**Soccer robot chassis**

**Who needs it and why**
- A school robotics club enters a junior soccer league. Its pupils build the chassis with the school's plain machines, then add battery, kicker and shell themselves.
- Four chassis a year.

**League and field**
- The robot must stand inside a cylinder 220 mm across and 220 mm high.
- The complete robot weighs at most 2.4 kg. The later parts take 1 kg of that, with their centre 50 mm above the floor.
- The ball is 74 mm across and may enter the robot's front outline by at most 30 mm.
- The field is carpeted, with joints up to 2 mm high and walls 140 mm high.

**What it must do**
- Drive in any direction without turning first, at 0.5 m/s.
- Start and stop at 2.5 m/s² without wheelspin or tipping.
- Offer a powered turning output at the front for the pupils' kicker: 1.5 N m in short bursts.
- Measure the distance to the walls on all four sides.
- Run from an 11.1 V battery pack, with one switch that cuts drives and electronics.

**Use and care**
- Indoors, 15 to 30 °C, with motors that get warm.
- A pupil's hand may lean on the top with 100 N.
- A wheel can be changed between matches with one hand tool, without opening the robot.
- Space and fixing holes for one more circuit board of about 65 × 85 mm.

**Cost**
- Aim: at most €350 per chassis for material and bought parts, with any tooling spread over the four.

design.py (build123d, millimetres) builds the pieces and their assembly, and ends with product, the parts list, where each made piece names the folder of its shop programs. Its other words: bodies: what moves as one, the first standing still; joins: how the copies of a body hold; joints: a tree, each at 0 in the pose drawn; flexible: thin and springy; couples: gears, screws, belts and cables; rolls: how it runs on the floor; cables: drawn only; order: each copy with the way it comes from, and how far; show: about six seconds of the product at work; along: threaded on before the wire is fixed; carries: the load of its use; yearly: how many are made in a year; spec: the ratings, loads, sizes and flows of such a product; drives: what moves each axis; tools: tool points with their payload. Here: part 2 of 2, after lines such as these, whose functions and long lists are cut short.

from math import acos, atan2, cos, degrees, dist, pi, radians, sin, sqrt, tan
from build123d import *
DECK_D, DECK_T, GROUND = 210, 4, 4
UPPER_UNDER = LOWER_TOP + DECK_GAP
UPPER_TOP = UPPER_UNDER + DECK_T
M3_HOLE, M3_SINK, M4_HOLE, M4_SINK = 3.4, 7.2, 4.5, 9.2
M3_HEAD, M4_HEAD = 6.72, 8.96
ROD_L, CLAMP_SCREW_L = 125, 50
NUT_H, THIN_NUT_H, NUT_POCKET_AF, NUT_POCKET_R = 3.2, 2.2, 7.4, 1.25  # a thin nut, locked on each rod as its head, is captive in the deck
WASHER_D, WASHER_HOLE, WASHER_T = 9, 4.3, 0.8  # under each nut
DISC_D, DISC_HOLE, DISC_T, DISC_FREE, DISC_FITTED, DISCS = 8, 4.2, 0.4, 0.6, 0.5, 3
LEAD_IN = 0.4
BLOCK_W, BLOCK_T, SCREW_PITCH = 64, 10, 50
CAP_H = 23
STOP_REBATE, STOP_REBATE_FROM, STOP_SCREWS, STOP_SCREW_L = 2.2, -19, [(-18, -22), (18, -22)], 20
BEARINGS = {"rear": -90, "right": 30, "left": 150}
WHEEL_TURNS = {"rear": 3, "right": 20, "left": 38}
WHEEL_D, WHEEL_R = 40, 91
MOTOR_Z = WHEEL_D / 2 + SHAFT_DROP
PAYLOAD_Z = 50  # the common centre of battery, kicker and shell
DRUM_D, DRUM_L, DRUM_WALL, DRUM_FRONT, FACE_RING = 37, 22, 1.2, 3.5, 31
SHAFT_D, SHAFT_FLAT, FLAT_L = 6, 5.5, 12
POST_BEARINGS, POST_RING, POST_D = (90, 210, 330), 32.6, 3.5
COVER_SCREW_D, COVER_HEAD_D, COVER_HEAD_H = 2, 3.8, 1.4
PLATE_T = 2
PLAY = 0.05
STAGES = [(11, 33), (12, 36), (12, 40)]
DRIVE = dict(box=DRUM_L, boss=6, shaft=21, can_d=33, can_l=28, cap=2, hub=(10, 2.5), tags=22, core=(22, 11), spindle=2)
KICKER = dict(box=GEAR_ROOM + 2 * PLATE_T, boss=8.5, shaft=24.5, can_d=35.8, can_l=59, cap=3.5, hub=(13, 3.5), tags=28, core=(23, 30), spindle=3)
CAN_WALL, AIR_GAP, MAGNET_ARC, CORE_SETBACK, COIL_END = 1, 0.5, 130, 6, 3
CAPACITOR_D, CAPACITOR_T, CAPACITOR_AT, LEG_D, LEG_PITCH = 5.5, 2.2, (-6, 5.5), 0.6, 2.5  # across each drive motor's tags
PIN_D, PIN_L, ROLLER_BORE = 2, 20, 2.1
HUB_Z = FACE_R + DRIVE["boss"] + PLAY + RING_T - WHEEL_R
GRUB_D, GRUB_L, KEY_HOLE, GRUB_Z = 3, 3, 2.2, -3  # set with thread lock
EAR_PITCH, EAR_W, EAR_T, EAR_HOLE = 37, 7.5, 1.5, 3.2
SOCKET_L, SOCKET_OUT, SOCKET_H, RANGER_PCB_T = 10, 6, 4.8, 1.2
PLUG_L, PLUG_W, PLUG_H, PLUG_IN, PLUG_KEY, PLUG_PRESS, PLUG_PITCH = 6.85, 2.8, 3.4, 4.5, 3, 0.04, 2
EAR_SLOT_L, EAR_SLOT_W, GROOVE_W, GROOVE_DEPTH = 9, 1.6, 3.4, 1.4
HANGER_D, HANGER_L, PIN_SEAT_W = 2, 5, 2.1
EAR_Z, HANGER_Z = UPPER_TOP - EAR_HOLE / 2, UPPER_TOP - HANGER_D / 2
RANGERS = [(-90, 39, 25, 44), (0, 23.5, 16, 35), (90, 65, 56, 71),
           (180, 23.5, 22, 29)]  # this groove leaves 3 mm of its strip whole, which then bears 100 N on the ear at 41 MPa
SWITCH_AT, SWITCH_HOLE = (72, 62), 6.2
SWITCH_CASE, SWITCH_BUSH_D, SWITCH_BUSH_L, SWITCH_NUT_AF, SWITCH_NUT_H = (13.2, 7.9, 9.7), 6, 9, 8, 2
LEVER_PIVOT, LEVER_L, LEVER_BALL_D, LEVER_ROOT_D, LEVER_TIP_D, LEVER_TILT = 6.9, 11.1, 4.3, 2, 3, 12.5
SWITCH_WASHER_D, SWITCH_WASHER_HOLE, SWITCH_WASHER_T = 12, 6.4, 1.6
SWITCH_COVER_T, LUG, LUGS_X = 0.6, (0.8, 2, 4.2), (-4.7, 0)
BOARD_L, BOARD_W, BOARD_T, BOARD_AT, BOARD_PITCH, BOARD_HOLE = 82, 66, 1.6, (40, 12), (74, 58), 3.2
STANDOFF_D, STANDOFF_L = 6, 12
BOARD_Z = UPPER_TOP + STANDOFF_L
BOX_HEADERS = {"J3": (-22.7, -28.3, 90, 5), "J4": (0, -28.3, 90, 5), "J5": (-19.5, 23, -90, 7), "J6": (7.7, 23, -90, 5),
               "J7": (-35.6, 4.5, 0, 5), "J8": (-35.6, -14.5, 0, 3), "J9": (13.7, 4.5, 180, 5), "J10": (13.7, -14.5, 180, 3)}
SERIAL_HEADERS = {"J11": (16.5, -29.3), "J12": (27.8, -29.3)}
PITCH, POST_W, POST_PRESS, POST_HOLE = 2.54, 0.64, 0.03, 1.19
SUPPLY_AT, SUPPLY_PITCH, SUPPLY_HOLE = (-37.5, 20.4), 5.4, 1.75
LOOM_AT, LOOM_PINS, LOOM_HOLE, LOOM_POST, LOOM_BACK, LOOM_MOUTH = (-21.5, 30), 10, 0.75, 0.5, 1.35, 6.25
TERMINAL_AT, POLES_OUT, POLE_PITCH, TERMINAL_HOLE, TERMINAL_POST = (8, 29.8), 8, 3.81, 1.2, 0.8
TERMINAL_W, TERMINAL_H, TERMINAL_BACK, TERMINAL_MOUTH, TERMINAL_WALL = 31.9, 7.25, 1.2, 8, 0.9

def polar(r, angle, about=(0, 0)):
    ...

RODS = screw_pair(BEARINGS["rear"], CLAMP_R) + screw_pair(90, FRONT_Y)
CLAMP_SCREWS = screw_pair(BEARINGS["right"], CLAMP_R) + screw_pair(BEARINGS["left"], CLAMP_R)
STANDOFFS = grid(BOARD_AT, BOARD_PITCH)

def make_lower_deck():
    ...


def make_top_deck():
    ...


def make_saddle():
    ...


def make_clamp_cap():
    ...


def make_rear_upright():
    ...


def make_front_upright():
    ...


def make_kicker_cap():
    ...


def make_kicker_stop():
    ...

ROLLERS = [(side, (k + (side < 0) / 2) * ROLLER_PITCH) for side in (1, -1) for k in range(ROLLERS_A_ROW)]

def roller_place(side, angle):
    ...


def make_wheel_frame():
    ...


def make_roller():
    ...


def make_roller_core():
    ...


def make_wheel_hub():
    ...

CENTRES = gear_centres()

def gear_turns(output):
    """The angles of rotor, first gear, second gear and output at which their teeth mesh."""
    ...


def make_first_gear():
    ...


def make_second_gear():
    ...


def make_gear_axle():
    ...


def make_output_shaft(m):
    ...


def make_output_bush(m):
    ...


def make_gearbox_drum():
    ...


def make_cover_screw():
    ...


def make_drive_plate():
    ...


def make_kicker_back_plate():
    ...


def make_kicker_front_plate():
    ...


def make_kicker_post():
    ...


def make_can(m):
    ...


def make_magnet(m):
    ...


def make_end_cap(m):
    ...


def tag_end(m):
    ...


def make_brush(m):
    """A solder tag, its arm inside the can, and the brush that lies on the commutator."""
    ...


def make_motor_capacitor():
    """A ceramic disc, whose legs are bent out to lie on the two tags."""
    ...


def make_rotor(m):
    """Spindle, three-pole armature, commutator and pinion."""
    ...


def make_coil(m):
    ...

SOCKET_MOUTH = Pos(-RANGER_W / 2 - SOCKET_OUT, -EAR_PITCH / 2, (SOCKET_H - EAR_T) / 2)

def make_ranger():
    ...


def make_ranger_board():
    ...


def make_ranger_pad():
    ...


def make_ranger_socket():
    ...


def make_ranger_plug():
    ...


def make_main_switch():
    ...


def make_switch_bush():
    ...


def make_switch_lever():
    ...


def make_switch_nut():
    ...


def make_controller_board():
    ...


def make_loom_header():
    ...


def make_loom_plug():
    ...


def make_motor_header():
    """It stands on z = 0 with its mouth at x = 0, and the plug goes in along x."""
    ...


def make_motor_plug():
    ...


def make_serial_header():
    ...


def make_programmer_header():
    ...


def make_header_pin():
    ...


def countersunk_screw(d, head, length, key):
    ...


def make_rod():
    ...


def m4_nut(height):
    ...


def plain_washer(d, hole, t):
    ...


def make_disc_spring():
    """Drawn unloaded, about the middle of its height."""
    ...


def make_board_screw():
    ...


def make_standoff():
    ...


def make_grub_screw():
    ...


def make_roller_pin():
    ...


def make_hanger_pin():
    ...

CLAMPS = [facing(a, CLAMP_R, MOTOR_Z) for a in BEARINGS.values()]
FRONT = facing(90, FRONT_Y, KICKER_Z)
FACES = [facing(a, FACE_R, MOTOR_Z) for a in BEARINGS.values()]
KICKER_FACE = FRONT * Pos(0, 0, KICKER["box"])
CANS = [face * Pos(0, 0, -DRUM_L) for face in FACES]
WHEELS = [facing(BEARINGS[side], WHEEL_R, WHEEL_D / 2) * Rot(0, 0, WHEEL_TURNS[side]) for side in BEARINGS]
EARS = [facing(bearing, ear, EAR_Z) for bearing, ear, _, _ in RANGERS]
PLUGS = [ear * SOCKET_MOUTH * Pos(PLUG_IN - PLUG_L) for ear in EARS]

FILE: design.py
BOARD = Pos(*BOARD_AT, BOARD_Z)
HEADERS = [BOARD * Pos(x, y, BOARD_T) for x, y in SERIAL_HEADERS.values()]
LOOM = BOARD * Pos(*LOOM_AT, BOARD_T) * Pos(0, LOOM_MOUTH, SOCKET_H / 2) * Rot(0, 0, -90)
LOOM_PLUG = LOOM * Pos(PLUG_IN - PLUG_L)
TERMINAL = BOARD * Pos(*TERMINAL_AT) * Pos(0, TERMINAL_MOUTH) * Rot(0, 0, -90) * Rot(180, 0, 0)
SWITCH = Pos(*SWITCH_AT, UPPER_UNDER) * Rot(0, 0, 90)
LEVER = SWITCH * Pos(0, 0, LEVER_PIVOT) * Rot(0, -LEVER_TILT, 0)
CAP_TOPS = [Pos(x, y, MOTOR_Z + CAP_H) for x, y in CLAMP_SCREWS]
ROD_TOPS = [Pos(x, y, UPPER_TOP) for x, y in RODS]
DISC_STACK = [Pos(0, 0, WASHER_T + (k + 0.5) * DISC_FITTED) * Rot(180 * k, 0, 0) for k in range(DISCS)]


def train(can, turn):
    """The places of rotor, first gear, second gear and output shaft."""
    return [can * Pos(x, y, PLATE_T if k else 0) * Rot(0, 0, a) for k, ((x, y), a) in enumerate(zip(CENTRES, gear_turns(turn)))]


TRAINS = [train(can, turn) for can, turn in zip(CANS, WHEEL_TURNS.values())]
KICKER_TRAIN = train(FRONT, 0)
POLES = [Rot(0, 0, a) for a in (0, 120, 240)]
MAGNETS = [Rot(0, 0, a - MAGNET_ARC / 2) for a in (90, 270)]
BRUSHES = [Rot(0, 0, a) for a in (0, 180)]
AXLES = [Pos(x, y, PLATE_T) for x, y in CENTRES[1:3]]


def copies(piece, places, within=(Location(),)):
    return [place * inner * piece for place in places for inner in within]


def from_below(points, z):
    return [Pos(x, y, z) * Rot(180, 0, 0) for x, y in points]


if __name__ == "__main__":
    first_gear, second_gear, axle = make_first_gear(), make_second_gear(), make_gear_axle()
    rollers = [roller_place(*roller) for roller in ROLLERS]
    m4_seat, m3_seat = GROUND + (M4_SINK - M4_HEAD) / 2, UPPER_UNDER + (M3_SINK - M3_HEAD) / 2
    assembly = Compound(children=[
        Pos(0, 0, GROUND) * make_lower_deck(),  # Lower deck-1
        Pos(0, 0, UPPER_UNDER) * make_top_deck(),  # Top deck-1
        *copies(make_saddle(), CLAMPS),  # Saddle
        *copies(make_clamp_cap(), CLAMPS[1:]),  # Clamp cap
        CLAMPS[0] * make_rear_upright(),  # Rear upright-1
        FRONT * make_front_upright(),  # Front upright-1
        FRONT * make_kicker_cap(),  # Kicker cap-1
        FRONT * make_kicker_stop(),  # Kicker stop-1
        *copies(countersunk_screw(3, M3_HEAD, STOP_SCREW_L, 2), [FRONT], [Pos(x, y, BLOCK_T - (M3_SINK - M3_HEAD) / 2) for x, y in STOP_SCREWS]),  # Stop screw
        *copies(make_rod(), [Pos(x, y, GROUND + ROD_L) for x, y in RODS]),  # Rod
        *copies(countersunk_screw(4, M4_HEAD, CLAMP_SCREW_L, 2.5), from_below(CLAMP_SCREWS, m4_seat)),  # Clamp screw
        *copies(plain_washer(WASHER_D, WASHER_HOLE, WASHER_T), CAP_TOPS + ROD_TOPS),  # Washer
        *copies(make_disc_spring(), ROD_TOPS, DISC_STACK),  # Disc spring
        *copies(m4_nut(NUT_H), ROD_TOPS, [Pos(0, 0, WASHER_T + DISCS * DISC_FITTED)]),  # Nut
        *copies(m4_nut(THIN_NUT_H), [Pos(x, y, GROUND) for x, y in RODS] + [top * Pos(0, 0, WASHER_T) for top in CAP_TOPS]),  # Thin nut
        *copies(make_gearbox_drum(), FACES),  # Drive gearbox
        *copies(make_cover_screw(), FACES, [Pos(*polar(FACE_RING / 2, a), -COVER_HEAD_H - 0.2) for a in POST_BEARINGS]),  # Drive cover screw
        *copies(make_output_bush(DRIVE), FACES, [Pos(*CENTRES[3])]),  # Drive bush
        *copies(make_drive_plate(), CANS, [Pos(0, 0, PLATE_T)]),  # Drive plate
        *copies(axle, CANS, AXLES),  # Drive axle
        *copies(make_can(DRIVE), CANS),  # Drive can
        *copies(make_magnet(DRIVE), CANS, MAGNETS),  # Drive magnet
        *copies(make_end_cap(DRIVE), CANS),  # Drive end cap
        *copies(make_brush(DRIVE), CANS, BRUSHES),  # Drive brush
        *copies(make_rotor(DRIVE), [t[0] for t in TRAINS]),  # Drive rotor
        *copies(make_coil(DRIVE), [t[0] for t in TRAINS], POLES),  # Drive coil
        *copies(first_gear, [t[1] for t in TRAINS]),  # Drive first gear
        *copies(second_gear, [t[2] for t in TRAINS]),  # Drive second gear
        *copies(make_output_shaft(DRIVE), [t[3] for t in TRAINS]),  # Drive shaft
        *copies(make_motor_capacitor(), CANS, [Pos(0, 0, tag_end(DRIVE) + LEG_D)]),  # Motor capacitor
        *copies(make_wheel_frame(), WHEELS),  # Wheel frame
        *copies(make_wheel_hub(), WHEELS, [Pos(0, 0, HUB_Z)]),  # Wheel hub
        *copies(make_grub_screw(), WHEELS, [Pos(0, SHAFT_FLAT - SHAFT_D / 2 + GRUB_L, GRUB_Z) * Rot(-90, 0, 0)]),  # Grub screw
        *copies(make_roller(), WHEELS, rollers),  # Roller
        *copies(make_roller_core(), WHEELS, rollers),  # Roller core
        *copies(make_roller_pin(), WHEELS, [roller * Pos(0, 0, -PIN_L / 2) for roller in rollers]),  # Roller pin
        KICKER_FACE * make_kicker_front_plate(),  # Kicker front plate-1
        KICKER_FACE * Pos(*CENTRES[3]) * make_output_bush(KICKER),  # Kicker bush-1
        FRONT * Pos(0, 0, PLATE_T) * make_kicker_back_plate(),  # Kicker back plate-1
        *copies(make_kicker_post(), [FRONT], [Pos(*polar(POST_RING / 2, a), PLATE_T) for a in POST_BEARINGS]),  # Kicker post
        *copies(axle, [FRONT], AXLES),  # Kicker axle
        FRONT * make_can(KICKER),  # Kicker can-1
        *copies(make_magnet(KICKER), [FRONT], MAGNETS),  # Kicker magnet
        FRONT * make_end_cap(KICKER),  # Kicker end cap-1
        *copies(make_brush(KICKER), [FRONT], BRUSHES),  # Kicker brush
        KICKER_TRAIN[0] * make_rotor(KICKER),  # Kicker rotor-1
        *copies(make_coil(KICKER), KICKER_TRAIN[:1], POLES),  # Kicker coil
        KICKER_TRAIN[1] * first_gear,  # Kicker first gear-1
        KICKER_TRAIN[2] * second_gear,  # Kicker second gear-1
        KICKER_TRAIN[3] * make_output_shaft(KICKER),  # Kicker shaft-1
        *copies(make_ranger(), EARS),  # Ranger
        *copies(make_ranger_board(), EARS),  # Ranger board
        *copies(make_ranger_socket(), EARS, [SOCKET_MOUTH]),  # Ranger socket
        *copies(make_ranger_plug(), PLUGS),  # Ranger plug
        *copies(make_ranger_pad(), EARS),  # Ranger pad
        *copies(make_hanger_pin(), EARS, [Pos(0, HANGER_Z - EAR_Z, -HANGER_L / 2)]),  # Hanger pin
        SWITCH * make_main_switch(),  # Main switch-1
        SWITCH * make_switch_bush(),  # Switch bush-1
        LEVER * make_switch_lever(),  # Switch lever-1
        SWITCH * Pos(0, 0, DECK_T) * plain_washer(SWITCH_WASHER_D, SWITCH_WASHER_HOLE, SWITCH_WASHER_T),  # Switch washer-1
        SWITCH * Pos(0, 0, DECK_T + SWITCH_WASHER_T) * make_switch_nut(),  # Switch nut-1
        *copies(make_standoff(), [Pos(x, y, UPPER_TOP) for x, y in STANDOFFS]),  # Standoff
        *copies(countersunk_screw(3, M3_HEAD, 8, 2), from_below(STANDOFFS, m3_seat)),  # Standoff screw
        BOARD * make_controller_board(),  # Controller board-1
        TERMINAL * make_motor_header(),  # Motor header-1
        TERMINAL * make_motor_plug(),  # Motor plug-1
        LOOM * make_loom_header(),  # Loom header-1
        LOOM_PLUG * make_loom_plug(),  # Loom plug-1
        *copies(make_serial_header(), HEADERS),  # Serial header
        *copies(make_header_pin(), HEADERS, [Pos((k - 1.5) * PITCH) for k in range(4)]),  # Header pin
        BOARD * Pos(*BOX_HEADERS["J7"][:2], BOARD_T) * make_programmer_header(),  # Programmer header-1
        *copies(make_board_screw(), [Pos(x, y, BOARD_Z + BOARD_T) for x, y in STANDOFFS]),  # Board screw
    ])

# ---------------------------------------------------------------- product
DRIVE_UNIT = "gear motor 37 mm with spur gearbox 30:1, 7.2 V, 291 rpm, 0.38 N m and 3.5 A at stall"
KICKER_UNIT = "gear motor 540 with open spur gearbox 30:1, hardened gears, 11.1 V, 500 rpm and 0.5 A free, 2 N m and 14 A at stall"
WHEEL_UNIT = "double omniwheel 40 mm, moulded, eight polyurethane rollers on acetal cores, D bore 12 mm"
SWITCH_UNIT = "miniature toggle switch MTS-101, one pole, 3 A"
RANGER_UNIT = "infrared distance sensor Sharp GP2D12, 5 V, 35 mA"
GEAR_STEEL = "case-hardening steel 16MnCr5"
# Material, finish and grams of the parts of each unit
DRIVE_PARTS = {
    "Drive gearbox": ("zinc", "zinc", 24), "Drive cover screw": ("steel", "blackened steel", 0.4), "Drive bush": ("bronze", "brass", 4),
    "Drive plate": ("steel", "chrome", 8), "Drive axle": ("steel", "steel", 0.4), "Drive can": ("steel", "nickel", 20), "Drive magnet": ("ferrite", "dark grey", 8),
    "Drive end cap": ("steel", "nickel", 7), "Drive brush": ("brass", "brass", 0.5), "Drive rotor": ("steel", "steel", 15), "Drive coil": ("copper", "copper", 3),
    "Drive first gear": ("steel", "blackened steel", 2.5), "Drive second gear": ("steel", "blackened steel", 3.5), "Drive shaft": ("steel", "steel", 9)}
KICKER_PARTS = {
    "Kicker front plate": ("steel", "zinc steel", 15), "Kicker bush": ("brass", "brass", 6), "Kicker back plate": ("steel", "zinc steel", 15), "Kicker post": ("brass", "brass", 1),
    "Kicker axle": ("steel", "steel", 0.4), "Kicker can": ("steel", "zinc steel", 54), "Kicker magnet": ("ferrite", "dark grey", 24), "Kicker end cap": ("PA6", "#ddd3ae plastic", 6),
    "Kicker brush": ("brass", "brass", 0.5), "Kicker rotor": ("steel", "steel", 48), "Kicker coil": ("copper", "copper", 7),
    "Kicker first gear": (GEAR_STEEL, "blackened steel", 2.5), "Kicker second gear": (GEAR_STEEL, "blackened steel", 3.5), "Kicker shaft": (GEAR_STEEL, "steel", 10)}
HEADER_UNIT = "friction-lock header Molex KK 254, 4 pins, 4 A"
HEADER_PARTS = {"Serial header": ("PA6", "#f4f1e2 plastic", 0.3), "Header pin": ("brass", "tin", 0.05)}
WHEEL_PARTS = {"Wheel frame": ("PA6", "#8b867b plastic", 10.8), "Roller": ("TPU", "#6f9a22 plastic", 1.1),
               "Roller core": ("acetal (POM)", "white plastic", 0.4), "Roller pin": ("stainless steel 303", "stainless steel", 0.5)}
SWITCH_PARTS = {"Main switch": ("bakelite", "black plastic", 1.8), "Switch bush": ("brass", "nickel", 1.9), "Switch lever": ("brass", "chrome", 0.8)}
RANGER_PARTS = {"Ranger": ("ABS", "black plastic", 2.8), "Ranger board": ("FR4", "#5c6b3c plastic", 0.6), "Ranger socket": ("PA6", "white plastic", 0.2)}
THREADS = {"Switch bush": {"threads": [{"male": True, "d": SWITCH_BUSH_D, "pitch": 0.75, "from": [0, 0, 0], "to": [0, 0, SWITCH_BUSH_L]}]}}


def unit(name, parts):
    return {part: {"bought": name, "material": material, "finish": finish, "grams": grams, **THREADS.get(part, {})} for part, (material, finish, grams) in parts.items()}


def made(name, material, finish):
    return {name: {"folder": name.lower().replace(" ", "_"), "material": material, "finish": finish}}


def named(piece, count, group=0):
    """The copies of a piece in that group, when each group has count of them."""
    return [f"{piece}-{group * count + k + 1}" for k in range(count)]


def whole(parts, group=0):
    counts = {"cover screw": 3, "post": 3, "coil": 3, "axle": 2, "magnet": 2, "brush": 2, "pin": 4}
    return [copy for part in parts for copy in named(part, counts.get(part.partition(" ")[2], 1), group)]


def way(place, axis="z_axis"):
    return list(getattr(place, axis).direction)


def hinge(name, on, place):
    return {"name": name, "type": "hinge", "on": on, "moves": name, "at": list(place.position), "axis": way(place)}


bodies, joints, couples, joins, wheel_steps = {"chassis": []}, [], [], [], []
MOTORS = [(side, f"{side} wheel", "Drive", k, TRAINS[k]) for k, side in enumerate(BEARINGS)] + [("kicker", "kicker shaft", "Kicker", 0, KICKER_TRAIN)]
for side, output, kind, k, places in MOTORS:
    names = [f"{side} rotor", f"{side} first gear", f"{side} second gear", output]
    gears = [f"{kind} {part}-{k + 1}" for part in ("rotor", "first gear", "second gear", "shaft")]
    bodies |= {name: [gear] for name, gear in zip(names, gears)}
    bodies[names[0]] += named(f"{kind} coil", 3, k)
    joints += [hinge(name, "chassis", place) for name, place in zip(names, places)][::-1]
    couples += [{"follows": names[s], "drive": names[s + 1], "ratio": -wheel / pinion, "between": gears[s:s + 2]} for s, (pinion, wheel) in enumerate(STAGES)][::-1]

ABOVE, BELOW, AHEAD = [0, 0, 1], [0, 0, -1], [0, 1, 0]
for k, side in enumerate(BEARINGS):
    wheel, frame, hub, grub = f"{side} wheel", f"Wheel frame-{k + 1}", f"Wheel hub-{k + 1}", f"Grub screw-{k + 1}"
    tyres, cores, pins = (named(piece, len(ROLLERS), k) for piece in ("Roller", "Roller core", "Roller pin"))
    bodies[wheel] += [frame, hub, grub, *pins]
    joins += [[hub, frame, "press"], *[[f"Motor capacitor-{k + 1}", tag, "solder"] for tag in named("Drive brush", 2, k)]]
    for n, roller in enumerate(ROLLERS):
        bodies[f"{side} roller {n + 1}"] = [tyres[n], cores[n]]
        joints.append(hinge(f"{side} roller {n + 1}", wheel, WHEELS[k] * roller_place(*roller)))
    wheel_steps += [
        {"group": wheel, "steps": [
            {"put": [hub]},
            {"put": [grub], "from": way(WHEELS[k], "y_axis"), "travel": 5},
            {"put": [frame, *tyres, *cores, *pins], "from": way(WHEELS[k]), "travel": 30}]},
        {"put": [f"@{wheel}"], "from": way(WHEELS[k]), "travel": 35}]

LEVER_LEAN = (LEVER_L + LEVER_TIP_D / 2) * sin(radians(LEVER_TILT)) / 2  # the sidestep that takes the leaning lever through a hole
bodies["switch lever"] = ["Switch lever-1"]
joints.append({**hinge("switch lever", "chassis", LEVER), "axis": way(LEVER, "y_axis"), "range": [0, 2 * LEVER_TILT], "holds_by": ["Switch lever-1", "Switch bush-1"]})

joins += [[pin, "Controller board-1", "solder"] for pin in ["Programmer header-1", "Motor header-1", "Loom header-1", *named("Header pin", 4 * len(HEADERS))]]
joins += [[pin, f"Serial header-{k + 1}", "press"] for k in range(len(HEADERS)) for pin in named("Header pin", 4, k)]
joins += [[f"Ranger pad-{k + 1}", f"Ranger-{k + 1}", "glue"] for k in range(len(RANGERS))]
# A plug is held by its friction lock and pulls out by hand
joins += [[f"Ranger plug-{k + 1}", f"Ranger socket-{k + 1}", "press"] for k in range(len(RANGERS))]
joins += [[f"{kind} plug-1", f"{kind} header-1", "press"] for kind in ("Motor", "Loom")]

rod_steps, motor_steps, ranger_steps = [], [], []
for rod, head in zip(named("Rod", len(RODS)), named("Thin nut", len(RODS))):
    rod_steps += [{"group": f"headed {rod}", "steps": [{"put": [rod]}, {"put": [head], "from": BELOW, "travel": 5}]}, {"put": [f"@headed {rod}"], "from": BELOW, "travel": ROD_L + 5}]
for k, side in enumerate(BEARINGS):
    inward = [-v * (DRIVE["boss"] + LEAD_IN) for v in way(FACES[k])]
    motor_steps += [
        {"group": f"{side} motor", "steps": [{"put": whole(DRIVE_PARTS, k)}, {"put": [f"Motor capacitor-{k + 1}"], "from": ABOVE, "travel": 20}]},
        {"put": [f"@{side} motor"], "path": [inward, [0, 0, 125]]}]
for k, (bearing, ear, near, far) in enumerate(RANGERS):
    outward, lift = -1 if ear - near > far - ear else 1, [0, 0, HANGER_D - GROOVE_DEPTH + PLAY]
    slide, ranger = [outward * v * (HANGER_L + EAR_T + 1) / 2 for v in way(EARS[k])], [*whole(RANGER_PARTS, k), f"Ranger pad-{k + 1}"]
    ranger_steps += [
        {"group": f"ranger {k + 1}", "steps": [{"put": ranger[:-1]}, {"put": ranger[-1:], "from": ABOVE, "travel": 10}]},
        {"put": [f"@ranger {k + 1}"], "from": BELOW, "travel": 15},
        {"put": [f"Hanger pin-{k + 1}"], "path": [lift, slide, [0, 0, 10]], "aside": dict.fromkeys(ranger, lift)},
        {"put": [f"Ranger plug-{k + 1}"], "from": [-v for v in way(PLUGS[k], "x_axis")], "travel": PLUG_L}]

# Leads. Each pair: the red and the black one's own start, the way that they share, and their own loose ends
LEAD_D, SUPPLY_D, BARE_D, STRIPPED, RIBBON_T = 2.2, 2.6, 1.1, 6, 1
LEAD_WAYS = {
    "rear": ([(9, -8, 23), (3, 5, 21), (2, 15, 30), (1, 17, 42)], [(-9, -8, 23), (-3, 5, 21), (-1, 14, 30), (-2, 16, 41)], [(-9, 16, 50), (-22, 17, 54), (-36, 24, 57), (-53, 36, 60), (-67, 46, 58), (-80, 55, 50)], [(-92, 65, 39), (-98, 70, 27), (-100, 72, 18)], [(-90, 61, 37), (-95, 63, 24), (-97, 65, 14)]),
    "right": ([(4, 10, 37)], [(12, 0, 40)], [(-6, -5, 42), (-20, -13, 42), (-37, -22, 41), (-55, -33, 42), (-74, -48, 42), (-88, -60, 36)], [(-97, -70, 33), (-103, -80, 31)], [(-98, -71, 30), (-107, -83, 28), (-114, -93, 29)]),
    "left": ([(-11, -3, 30)], [(-3, 8, 31)], [(6, -7, 32), (18, -18, 35), (24, -33, 35), (33, -45, 31), (47, -49, 23), (66, -47, 15), (84, -44, 12)], [(96, -38, 11), (99, -26, 13), (96, -15, 13)], [(98, -39, 16), (109, -32, 21), (120, -24, 26)]),
    "kicker": ([(11, -32, 70), (3, -44, 60)], [(-11, -31, 72), (-7, -42, 67)], [(-10, -53, 54), (-22, -56, 49), (-37, -56, 43), (-60, -54, 37), (-79, -54, 30), (-92, -61, 24)], [(-100, -71, 17), (-105, -84, 8), (-108, -93, 3)], [(-101, -71, 20), (-106, -83, 11), (-115, -93, 7)])}
RED_ON_TOP = ("rear", "right")
SUPPLY_WAY = [(-22, 32.5, 123.7), (-36, 39, 123.7), (-47, 52, 123.7), (-51, 64, 123.7), (-47, 73, 123.7), (-39, 77, 123.7)]
# From the rear, right, front and left ranger, clear of all lenses: the pin of the loom plug that each ribbon's middle core, its ground, reaches, and its way.
# Three rise through the hooked window and loop round the board's front edge; the front one and the switch's pair rise through the front slot
RIBBON_WAYS = [
    (1, [(-22, -38, 102), (-22, -30, 102), (-4, -14, 101), (11, 3, 103), (14, 20, 114), (14, 29, 124), (12, 40, 127), (11.5, 53, 128), (11.5, 58, 133)]),
    (6, [(22, -23, 102), (15, -20, 103), (14, -10, 105), (15, 0, 108), (19, 19, 114), (19, 29, 124), (18, 40, 127), (19.5, 53, 128), (20, 58, 133)]),
    (6, [(21, 69, 105), (22, 75, 113), (22, 74, 124), (21.5, 64, 135)]),
    (1, [(-22, 23, 102), (-14, 24, 102), (8, 16, 105), (16.5, 21, 114), (16.5, 29, 124), (15, 40, 127), (13.5, 53, 128), (13, 58, 133)])]
SWITCH_WAY = [(62, 63, 96), (42, 72, 103), (29, 76, 113), (27.5, 75, 124), (27.5, 64, 135)]


def cable(d, finish, points, first=None, last=None):
    """A cable through the points, which heads at each of them from the one before to the one after."""
    points = [Vector(p) for p in points]
    ways = [(b - a).normalized() for a, b in zip(points, points[1:])]
    middle = [(a + b).normalized() for a, b in zip(ways, ways[1:])]
    ends = [given or (2 * ways[k] - middle[k] if middle else ways[k]) for given, k in ((first, 0), (last, -1))]
    headings = [Vector(ends[0]).normalized(), *middle, Vector(ends[1]).normalized()]
    return {"d": d, "finish": finish, "through": [["chassis", list(p), list(h)] for p, h in zip(points, headings)]}


def lead(d, finish, points, first=None):
    """A lead, and its stripped and tinned end."""
    wire = cable(d, finish, points, first)
    end, heading = (Vector(v) for v in wire["through"][-1][1:])
    return [wire, cable(BARE_D, "tin", [end, end + heading * STRIPPED])]


def on_top(points, d):
    """The way of the other core of a twin lead."""
    return [Vector(p) + Vector(h).cross(Vector(0, 0, 1)).cross(Vector(h)).normalized() * d for _, p, h in cable(d, "", points)["through"]]


def alongside(points, d):
    """The same, where the twin lead lies flat."""
    return [Vector(p) + Vector(0, 0, 1).cross(Vector(h)).normalized() * d for _, p, h in cable(d, "", points)["through"]]


RED, BLACK, GREY = "#e0381c plastic", "black plastic", "light grey plastic"
cables = []
for (side, (red_start, black_start, shared, red_end, black_end)), can, motor in zip(LEAD_WAYS.items(), [*CANS, FRONT], [DRIVE] * 3 + [KICKER]):
    tags = sorted(((can * turn * Pos(motor["tags"] / 2, 0, tag_end(motor))).position for turn in BRUSHES), key=lambda tag: (tag - Vector(red_start[0])).length)
    red, black = (on_top(shared, LEAD_D), shared) if side in RED_ON_TOP else (shared, on_top(shared, LEAD_D))
    cables += lead(LEAD_D, RED, [tags[0], *red_start, *red, *red_end]) + lead(LEAD_D, BLACK, [tags[1], *black_start, *black, *black_end])
for s, finish, shared in ((-1, RED, alongside(SUPPLY_WAY, SUPPLY_D)), (1, BLACK, SUPPLY_WAY)):
    pad = (BOARD * Pos(*SUPPLY_AT) * Pos(0, s * SUPPLY_PITCH / 2)).position
    drop = pad.Z - Vector(shared[0]).Z
    bend = [pad + Vector(x - drop, 0, -z) for x, z in (polar(drop, a) for a in (0, 30, 60, 90))]
    cables += lead(SUPPLY_D, finish, [*bend, *shared], BELOW)


def into_loom(pin):
    """The last two points of a ribbon that ends on that pin of the loom plug."""
    return [(LOOM_PLUG * Pos(x, (pin - (LOOM_PINS - 1) / 2) * PLUG_PITCH)).position for x in (-2, PLUG_L / 2)]


for plug, (pin, points) in zip(PLUGS, RIBBON_WAYS):
    mouth = plug * Pos(PLUG_L / 2)
    cables.append(cable(RIBBON_T, GREY, [mouth.position, (mouth * Pos(-5)).position, *points, *into_loom(pin)], -mouth.x_axis.direction, LOOM.x_axis.direction))
for k, x in enumerate(LUGS_X):
    lug = (SWITCH * Pos(x, 0, -SWITCH_CASE[2] - LUG[2])).position
    points = [Vector(p) + Vector(1, 1) * (k - 1) * PLUG_PITCH for p in SWITCH_WAY]
    cables.append(cable(RIBBON_T, GREY, [lug, lug + Vector(-2, 0, -5), *points, *into_loom(LOOM_PINS - 2 + k)], BELOW, LOOM.x_axis.direction))

SIDESTEP, KICK_TURNS = 150, 2


def sidestep(x, seconds):
    """The rear wheel rolls the whole way; the slanted ones roll their share of it, and slide the rest on their rollers."""
    turns = {f"{side} wheel": degrees(x * sin(radians(BEARINGS[side])) / (WHEEL_D / 2)) for side in ("right", "left")}
    return {"move": {"roll": x, **turns}, "seconds": seconds}


def run_kicker(count):
    return {"move": {"kicker shaft": count * KICK_TURNS * 360}, "seconds": 0.8}


product = {
    "name": "Omniwheel chassis",
    "yearly": 4,
    "pieces": {
        **{k: v for name in ("Lower deck", "Top deck", "Saddle", "Clamp cap", "Rear upright", "Front upright", "Kicker cap", "Kicker stop") for k, v in made(name, "acrylic", "clear").items()},
        **made("Wheel hub", "stainless steel 303", "stainless steel"),
        **made("Controller board", "FR4", "#1c2a52 plastic"),
        **unit(DRIVE_UNIT, DRIVE_PARTS), **unit(KICKER_UNIT, KICKER_PARTS), **unit(RANGER_UNIT, RANGER_PARTS), **unit(HEADER_UNIT, HEADER_PARTS),
        **unit(WHEEL_UNIT, WHEEL_PARTS), **unit(SWITCH_UNIT, SWITCH_PARTS),
        "Rod": {"bought": f"ROD M4x{ROD_L}", "finish": "zinc steel"},
        "Clamp screw": {"bought": f"ISO10642 M4x{CLAMP_SCREW_L}", "finish": "zinc steel"},
        "Nut": {"bought": "ISO4032 M4", "finish": "zinc steel"},
        "Thin nut": {"bought": "ISO4035 M4", "finish": "zinc steel"},
        "Grub screw": {"bought": f"ISO4026 M3x{GRUB_L}"},
        "Washer": {"bought": "ISO7089 M4", "finish": "zinc steel"},
        "Disc spring": {"bought": "disc spring DIN 2093 A, 8 x 4.2 x 0.4, 210 N", "material": "spring steel 51CrV4", "finish": "steel", "grams": 0.11, "flexible": True},
        "Hanger pin": {"bought": f"ISO2338 {HANGER_D}x{HANGER_L}"},
        "Ranger pad": {"bought": "self-adhesive foam strip 3 x 2 mm, 13 long", "material": "foam", "finish": "black foam", "grams": 0.02},
        "Motor capacitor": {"bought": "ceramic disc capacitor 100 nF 50 V", "material": "ceramic", "finish": "#3fa3c0 plastic", "grams": 0.2},
        "Switch washer": {"bought": "ISO7089 M6", "finish": "zinc steel"},
        "Switch nut": {"bought": "panel nut M6 x 0.75, 8 across flats", "material": "brass", "finish": "nickel", "grams": 0.45,
                       "threads": [{"male": False, "d": SWITCH_BUSH_D, "pitch": 0.75, "from": [0, 0, 0], "to": [0, 0, SWITCH_NUT_H]}]},
        "Motor header": {"bought": "terminal header Weidmueller SC 3.81/08/90, 17.5 A", "material": "PA6-GF30", "finish": "black plastic", "grams": 2},
        "Motor plug": {"bought": "screw terminal plug Weidmueller BCZ 3.81/08/180, keyed, 0.2 to 1.5 mm2, 17.5 A", "material": "PA6-GF30", "finish": "black plastic", "grams": 6},
        "Loom header": {"bought": "side-entry header JST S10B-PH-K, 2 A", "material": "PA6", "finish": "white plastic", "grams": 0.7},
        "Loom plug": {"bought": "crimp housing JST PHR-10, keyed, on the ribbons", "material": "PA6", "finish": "white plastic", "grams": 0.5},
        "Ranger plug": {"bought": "crimp housing JST PHR-3, keyed, on its ribbon", "material": "PA6", "finish": "white plastic", "grams": 0.15},
        "Standoff": {"bought": "round standoff M3 x 12, female-female, 6 across, nickel-plated brass", "material": "brass", "finish": "nickel", "grams": 2.2,
                     "threads": [{"male": False, "d": 3, "pitch": 0.5, "from": [0, 0, 0], "to": [0, 0, STANDOFF_L]}]},
        "Programmer header": {"bought": "box header IDC 2 x 5, 2.54 mm pitch", "material": "PBT-GF30", "finish": "#eadf5a plastic", "grams": 1.4},
        "Standoff screw": {"bought": "ISO10642 M3x8", "finish": "zinc steel"},
        "Stop screw": {"bought": f"ISO10642 M3x{STOP_SCREW_L}", "finish": "zinc steel"},
        "Board screw": {"bought": "ISO7045 M3x6", "finish": "zinc steel"},
    },
    "bodies": bodies,
    "joins": joins,
    "joints": joints,
    "couples": couples,
    # The wheels run 0.7 m/s forward when free, and 0.48 at 0.12 N m. With its payload the robot's centre of mass is 54 mm high: it grips to
    # 3.4 m/s2 at a friction of 0.8 and tips from 7.3, and the controller ramps starts and stops at 3, which asks 0.08 N m of each front wheel
    "drives": [*[{"joint": f"{side} wheel", "by": [f"Drive can-{k + 1}", f"Drive rotor-{k + 1}"], "rated": 0.12, "peak": 0.38, "speed": 291 * 6} for k, side in enumerate(BEARINGS)],
               {"joint": "kicker shaft", "by": ["Kicker can-1", "Kicker rotor-1"], "rated": 0.1, "peak": 2, "speed": 500 * 6}],
    # A hand may lean on the top deck. The payload stands on the lower deck: battery in the rear bays, kicker in front, shell on the rim
    "carries": [{"on": ["Top deck-1"], "newtons": 100}],
    "tools": [{"on": "Lower deck-1", "at": [0, 0, PAYLOAD_Z], "payload_kg": 1}],
    "rolls": {"along": [1, 0, 0], "wheels": [["rear wheel", "Wheel frame-1", *named("Roller", len(ROLLERS))]]},
    # Supply and circuit
    # Inlet: 11.1 V from a protected three-cell pack on the supply lead (1.5 mm2, set in silicone at its pads), through the 20 A fuse F1,
    #   Q2, which blocks a reversed pack, and Q1. The main switch turns Q1 on through the loom; off, or with the loom pulled, it cuts drives and logic.
    # Motor rail: 11.1 V, 3.5 A running, and 21 A with all four motors blocked (14 A, and 3.5 A each at 65 % duty).
    #   Each motor's pair (0.75 mm2) has two poles of J14 (17.5 A each). No encoders.
    #   Each motor has a bridge of four transistors and a gate driver (U3 to U6) on a PWM pin of its own; it chops between drive and brake both ways.
    #   Diodes and a resistor at the gates give each half bridge its dead time. Resistors in the drivers' inputs let the logic run on the jack alone.
    #   Rear, left and right motor: Q3 to Q14, at a duty that keeps the motor at 7.2 V. Blocked, 3.5 A make 0.2 W in a transistor (0.015 ohm hot): 25 K.
    #     PF5 to PF7 read their currents, each on a shunt of its own, and cut a motor that stays above 1.5 A for 1 s.
    #   Kicker: Q15 to Q18. It takes 1.2 A at 0.1 N m, and 14 A for the 0.08 s of a start: 0.9 W in a transistor (0.0045 ohm hot), 60 K if it lasted.
    #     PF4 reads that current on R15, and ends a stall.
    #   At this stage there is no pack, and the pairs hang loose with bare ends. To run, they are led up through the front slot and the small window
    #   (185 mm for the rear pair, under 170 for the others) and clamped in the motor plug.
    # Logic rail: 5 V, 0.18 A, from U2 (1.3 W at most, into the ground plane), which the motor rail or the jack J2 feeds, each through a diode.
    #   Rangers: 35 mA each, by ribbons to J13 and inputs PF0 to PF3; two share each supply pin. The white headers J11 and J12 are serial ports.
    #   A ranger's output, ground and 5 V go to pins 10, 9, 8 of J13 (rear), 6, 4, 5 (right), 3, 4, 5 (front) and 7, 9, 8 (left):
    #   at the plug, the output core of the right and of the left ribbon crosses the other two.
    "cables": cables,
    "order": [
        {"put": ["Lower deck-1"]},
        {"put": named("Clamp screw", 4), "from": BELOW, "travel": CLAMP_SCREW_L + 5},
        *rod_steps,
        # From here until the wheels go on the deck lies flat on the bench, which keeps screws and rods in
        {"put": named("Saddle", 3), "from": ABOVE, "travel": 125},
        *motor_steps,
        {"put": [*named("Clamp cap", 2), "Rear upright-1"], "from": ABOVE, "travel": 125},
        {"group": "front frame", "steps": [
            {"put": ["Front upright-1"]},
            {"put": ["Kicker stop-1"], "from": AHEAD, "travel": 10},
            {"put": named("Stop screw", len(STOP_SCREWS)), "from": AHEAD, "travel": STOP_SCREW_L + 5}]},
        {"put": ["@front frame"], "from": ABOVE, "travel": 125},
        {"put": named("Washer", 4), "from": ABOVE, "travel": 10},
        {"put": named("Thin nut", 4, 1), "from": ABOVE, "travel": 10},
        {"put": whole(KICKER_PARTS), "from": ABOVE, "travel": 75},
        {"put": ["Kicker cap-1"], "from": ABOVE, "travel": 60},
        {"group": "top", "steps": [
            {"put": ["Top deck-1"]},
            {"put": named("Standoff screw", 4), "from": BELOW, "travel": 12},
            {"put": named("Standoff", 4), "from": ABOVE, "travel": 10},
            {"put": whole(SWITCH_PARTS), "path": [[0, 0, -SWITCH_BUSH_L - LEAD_IN], [0, LEVER_LEAN, 0], [0, 0, -15]]},
            *[{"put": [ring], "path": [[0, 0, SWITCH_BUSH_L - DECK_T + LEAD_IN], [0, -LEVER_LEAN, 0], [0, 0, 15]]} for ring in ("Switch washer-1", "Switch nut-1")],
            *ranger_steps]},
        {"put": ["@top"], "from": ABOVE, "travel": 55},
        {"put": named("Washer", 4, 1), "from": ABOVE, "travel": 12},
        *[{"put": named("Disc spring", DISCS * len(RODS))[k::DISCS], "from": ABOVE, "travel": 12} for k in range(DISCS)],
        {"put": named("Nut", 4), "from": ABOVE, "travel": 12},
        *wheel_steps,
        {"group": "controller", "steps": [
            {"put": ["Controller board-1"]},
            {"put": ["Programmer header-1", "Loom header-1"], "from": ABOVE, "travel": 10},
            {"put": ["Motor header-1"], "from": BELOW, "travel": 10},
            *[{"put": whole(HEADER_PARTS, k), "from": ABOVE, "travel": 10} for k in range(len(HEADERS))]]},
        {"put": ["@controller"], "from": ABOVE, "travel": 20},
        {"put": named("Board screw", 4), "from": ABOVE, "travel": 15},
        {"put": ["Motor plug-1", "Loom plug-1"], "from": AHEAD, "travel": 15},
    ],
    "show": [sidestep(SIDESTEP, 1.2), run_kicker(1), sidestep(-SIDESTEP, 2), run_kicker(2), sidestep(0, 1.2)],
    # 1.4 kg is the estimate for the chassis as it stands, without battery
    "spec": {"size": [DECK_D, DECK_D, 147], "grams": 1400, "volts": 11.1},
}
